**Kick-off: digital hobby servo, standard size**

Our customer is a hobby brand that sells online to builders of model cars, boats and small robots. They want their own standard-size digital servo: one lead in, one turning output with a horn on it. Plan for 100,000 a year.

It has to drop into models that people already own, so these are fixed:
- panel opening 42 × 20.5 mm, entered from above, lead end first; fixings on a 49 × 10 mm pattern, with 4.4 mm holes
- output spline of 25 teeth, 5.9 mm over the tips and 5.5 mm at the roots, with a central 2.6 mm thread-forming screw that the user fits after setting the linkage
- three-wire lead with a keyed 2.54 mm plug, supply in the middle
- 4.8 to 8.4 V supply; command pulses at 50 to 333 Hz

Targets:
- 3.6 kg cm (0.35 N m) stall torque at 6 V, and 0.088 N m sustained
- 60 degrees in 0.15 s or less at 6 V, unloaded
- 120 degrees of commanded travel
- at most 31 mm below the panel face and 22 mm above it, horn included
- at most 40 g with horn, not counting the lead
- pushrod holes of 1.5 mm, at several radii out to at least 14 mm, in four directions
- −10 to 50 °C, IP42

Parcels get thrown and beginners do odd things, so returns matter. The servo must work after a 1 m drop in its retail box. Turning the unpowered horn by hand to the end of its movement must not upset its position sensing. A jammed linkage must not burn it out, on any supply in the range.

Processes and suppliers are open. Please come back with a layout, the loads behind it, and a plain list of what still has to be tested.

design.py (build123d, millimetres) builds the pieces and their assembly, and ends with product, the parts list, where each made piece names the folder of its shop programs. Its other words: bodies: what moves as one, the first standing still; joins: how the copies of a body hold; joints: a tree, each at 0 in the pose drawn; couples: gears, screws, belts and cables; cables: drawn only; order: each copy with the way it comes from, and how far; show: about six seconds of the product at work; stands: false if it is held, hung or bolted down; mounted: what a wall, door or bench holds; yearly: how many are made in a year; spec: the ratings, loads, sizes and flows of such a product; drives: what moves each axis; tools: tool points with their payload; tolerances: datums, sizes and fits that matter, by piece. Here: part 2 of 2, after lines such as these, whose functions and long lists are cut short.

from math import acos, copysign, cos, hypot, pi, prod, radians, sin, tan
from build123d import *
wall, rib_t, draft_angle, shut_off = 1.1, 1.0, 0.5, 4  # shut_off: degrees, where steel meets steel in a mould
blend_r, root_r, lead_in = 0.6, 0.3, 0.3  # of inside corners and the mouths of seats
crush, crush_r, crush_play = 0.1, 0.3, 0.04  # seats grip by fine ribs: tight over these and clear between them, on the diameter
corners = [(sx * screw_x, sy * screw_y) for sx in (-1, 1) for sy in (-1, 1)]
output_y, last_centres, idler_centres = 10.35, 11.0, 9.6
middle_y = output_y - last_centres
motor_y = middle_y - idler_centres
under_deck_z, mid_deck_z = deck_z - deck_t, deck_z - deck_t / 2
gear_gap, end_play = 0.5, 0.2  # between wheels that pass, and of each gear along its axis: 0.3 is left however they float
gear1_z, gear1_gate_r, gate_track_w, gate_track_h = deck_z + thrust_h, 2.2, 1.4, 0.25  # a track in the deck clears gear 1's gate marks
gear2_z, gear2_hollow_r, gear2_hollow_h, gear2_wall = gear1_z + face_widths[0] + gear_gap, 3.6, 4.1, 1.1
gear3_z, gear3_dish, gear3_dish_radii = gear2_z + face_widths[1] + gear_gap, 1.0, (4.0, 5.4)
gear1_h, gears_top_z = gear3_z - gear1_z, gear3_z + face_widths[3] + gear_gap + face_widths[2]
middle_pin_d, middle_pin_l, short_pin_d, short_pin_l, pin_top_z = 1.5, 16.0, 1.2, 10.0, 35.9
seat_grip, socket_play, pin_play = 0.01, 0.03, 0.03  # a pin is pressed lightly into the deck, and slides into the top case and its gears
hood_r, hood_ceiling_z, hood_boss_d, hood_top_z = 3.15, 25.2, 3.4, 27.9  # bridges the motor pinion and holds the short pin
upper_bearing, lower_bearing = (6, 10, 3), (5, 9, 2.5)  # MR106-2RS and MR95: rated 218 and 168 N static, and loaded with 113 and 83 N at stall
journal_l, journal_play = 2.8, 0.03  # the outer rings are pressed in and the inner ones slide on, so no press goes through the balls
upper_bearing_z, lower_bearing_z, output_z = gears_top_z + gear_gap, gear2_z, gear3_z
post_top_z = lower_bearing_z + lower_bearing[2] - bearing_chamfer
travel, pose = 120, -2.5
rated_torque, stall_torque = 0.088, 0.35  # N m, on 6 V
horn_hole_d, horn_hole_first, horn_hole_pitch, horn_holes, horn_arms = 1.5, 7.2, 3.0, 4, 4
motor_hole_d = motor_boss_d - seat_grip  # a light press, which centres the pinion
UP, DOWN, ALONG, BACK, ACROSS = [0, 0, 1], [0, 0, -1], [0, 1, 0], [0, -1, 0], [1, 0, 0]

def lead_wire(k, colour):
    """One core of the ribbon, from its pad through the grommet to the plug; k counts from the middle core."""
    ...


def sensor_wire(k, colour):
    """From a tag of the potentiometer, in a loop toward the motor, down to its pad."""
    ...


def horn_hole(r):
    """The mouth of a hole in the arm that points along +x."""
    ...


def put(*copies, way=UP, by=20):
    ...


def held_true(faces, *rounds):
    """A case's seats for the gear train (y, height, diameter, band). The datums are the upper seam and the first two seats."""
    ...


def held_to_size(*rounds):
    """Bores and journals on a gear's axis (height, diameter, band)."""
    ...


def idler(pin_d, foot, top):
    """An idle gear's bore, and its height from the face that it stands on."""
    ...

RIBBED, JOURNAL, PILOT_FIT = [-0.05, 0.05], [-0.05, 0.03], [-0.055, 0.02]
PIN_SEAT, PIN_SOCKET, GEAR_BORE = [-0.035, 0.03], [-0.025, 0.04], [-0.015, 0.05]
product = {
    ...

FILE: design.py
    # Rails: VBAT, 4.8 to 8.4 V and 1.7 A in the peaks at stall, from the receiver by the red and brown cores to J1;
    #        +3V3, 10 mA, from regulator U2, for controller U1 and the potentiometer.
    # Motor: bridge Q1, Q2, Q4, Q5 on VBAT; its two tags are soldered into the board at M1.
    #        U1 reads VBAT through R14 and R15 to limit the duty, and switches off in a lasting stall; its firmware is left out
    # Potentiometer: three wires to RV1; its wiper goes through a filter to U1's converter.
    # Command: the orange core, 50 to 333 Hz, through a series resistor to U1. There is no brake and no stop button.
    "cables": [
        lead_wire(-1, "#e8801c plastic"), lead_wire(0, "#c8261e plastic"), lead_wire(1, "#5a3524 plastic"),
        sensor_wire(-1, "red plastic"), sensor_wire(0, "yellow plastic"), sensor_wire(1, "black plastic"),
    ],
    "order": [
        put("Middle case-1"),
        {"group": "motor", "steps": [put("Motor-1", "Motor rotor-1"), put("Motor pinion-1", by=5)]},
        put("@motor", way=DOWN, by=25),
        put("Motor screw-1", "Motor screw-2", by=12),
        put("Middle pin-1", "Short pin-1", by=12),
        put("Gear 1-1", by=22),
        put("Gear 2-1", by=26),
        {"group": "output", "steps": [put("Output gear-1"), put("Lower bearing inner ring-1", "Lower bearing outer ring-1", way=DOWN, by=6)]},
        put("@output", by=32),  # at neutral, its lug toward the lead
        put("Gear 3-1", by=36),
        {"group": "top", "steps": [put("Top case-1"), put("Upper bearing inner ring-1", "Upper bearing outer ring-1", way=DOWN, by=14)]},
        put("@top", by=58),
        # Potentiometer, board and lead are soldered together on the bench. The board hangs aside on its wires while the
        # potentiometer, set to mid travel, is pushed home by its back and screwed down where its shaft has centred it.
        put("Potentiometer-1", "Potentiometer shaft-1", way=DOWN, by=32),
        put("Potentiometer screw-1", way=DOWN, by=25),
        {"group": "board", "steps": [put("Control board-1"), put("Grommet-1", way=ALONG, by=6)]},
        put("@board", "Plug-1", way=DOWN, by=35),
        put("Bottom cover-1", way=DOWN, by=45),
        put(*[f"Case screw-{k + 1}" for k in range(len(corners))], way=DOWN, by=70),
        put("Label-1", by=64),
        put("Horn-1", by=66),
    ],
    "show": [
        {"move": {"output": travel / 2 - pose}, "seconds": 1.2},
        {"move": {"output": -travel / 2 - pose}, "seconds": 2.0},
        {"move": {"output": travel / 4}, "seconds": 1.2},
        {"move": {"output": -travel / 4}, "seconds": 0.9},
        {"move": {"output": 0}, "seconds": 0.7},
    ],
    "tolerances": {
        "Middle case": held_true([(middle_y, gear1_z), (motor_y, hood_top_z)],
                                 (middle_y, under_deck_z - wall, middle_pin_d - seat_grip, PIN_SEAT),
                                 (output_y, post_top_z - wall, lower_bearing[0] - journal_play, JOURNAL),
                                 (motor_y, mid_deck_z, motor_hole_d, PILOT_FIT),
                                 (motor_y, hood_top_z - wall, short_pin_d - seat_grip, PIN_SEAT)),
        "Top case": held_true([(y, gears_top_z + end_play) for y in (middle_y, motor_y)],
                              (middle_y, pin_top_z - lead_in, middle_pin_d + socket_play, PIN_SOCKET),
                              (output_y, pin_top_z, upper_bearing[1] + crush_play, RIBBED),
                              (motor_y, pin_top_z - lead_in, short_pin_d + socket_play, PIN_SOCKET)),
        "Output gear": held_to_size((lower_bearing_z + wall - output_z, lower_bearing[1] + crush_play, RIBBED),
                                    (pin_top_z - output_z, upper_bearing[0] - journal_play, JOURNAL)),
        "Gear 3": idler(middle_pin_d, 0, gears_top_z - gear3_z),
        "Gear 2": idler(short_pin_d, hood_top_z - gear2_z, gears_top_z - gear2_z),
        "Gear 1": idler(middle_pin_d, 0, gear1_h),
    },
    "stands": False,
    "mounted": ["Top case-1"],
    "spec": {
        "grams": 32,
        "volts": 6, "watts": 6, "ip": 42, "celsius": [-10, 50],
        "loads": [{"joint": "output", "newton_metres": stall_torque},  # at stall, and the link's force in the innermost hole then
                  {"on": "Horn-1", "newtons": round(1000 * stall_torque / horn_hole_first), "way": ALONG, "at": horn_hole(horn_hole_first)}],
    },
}
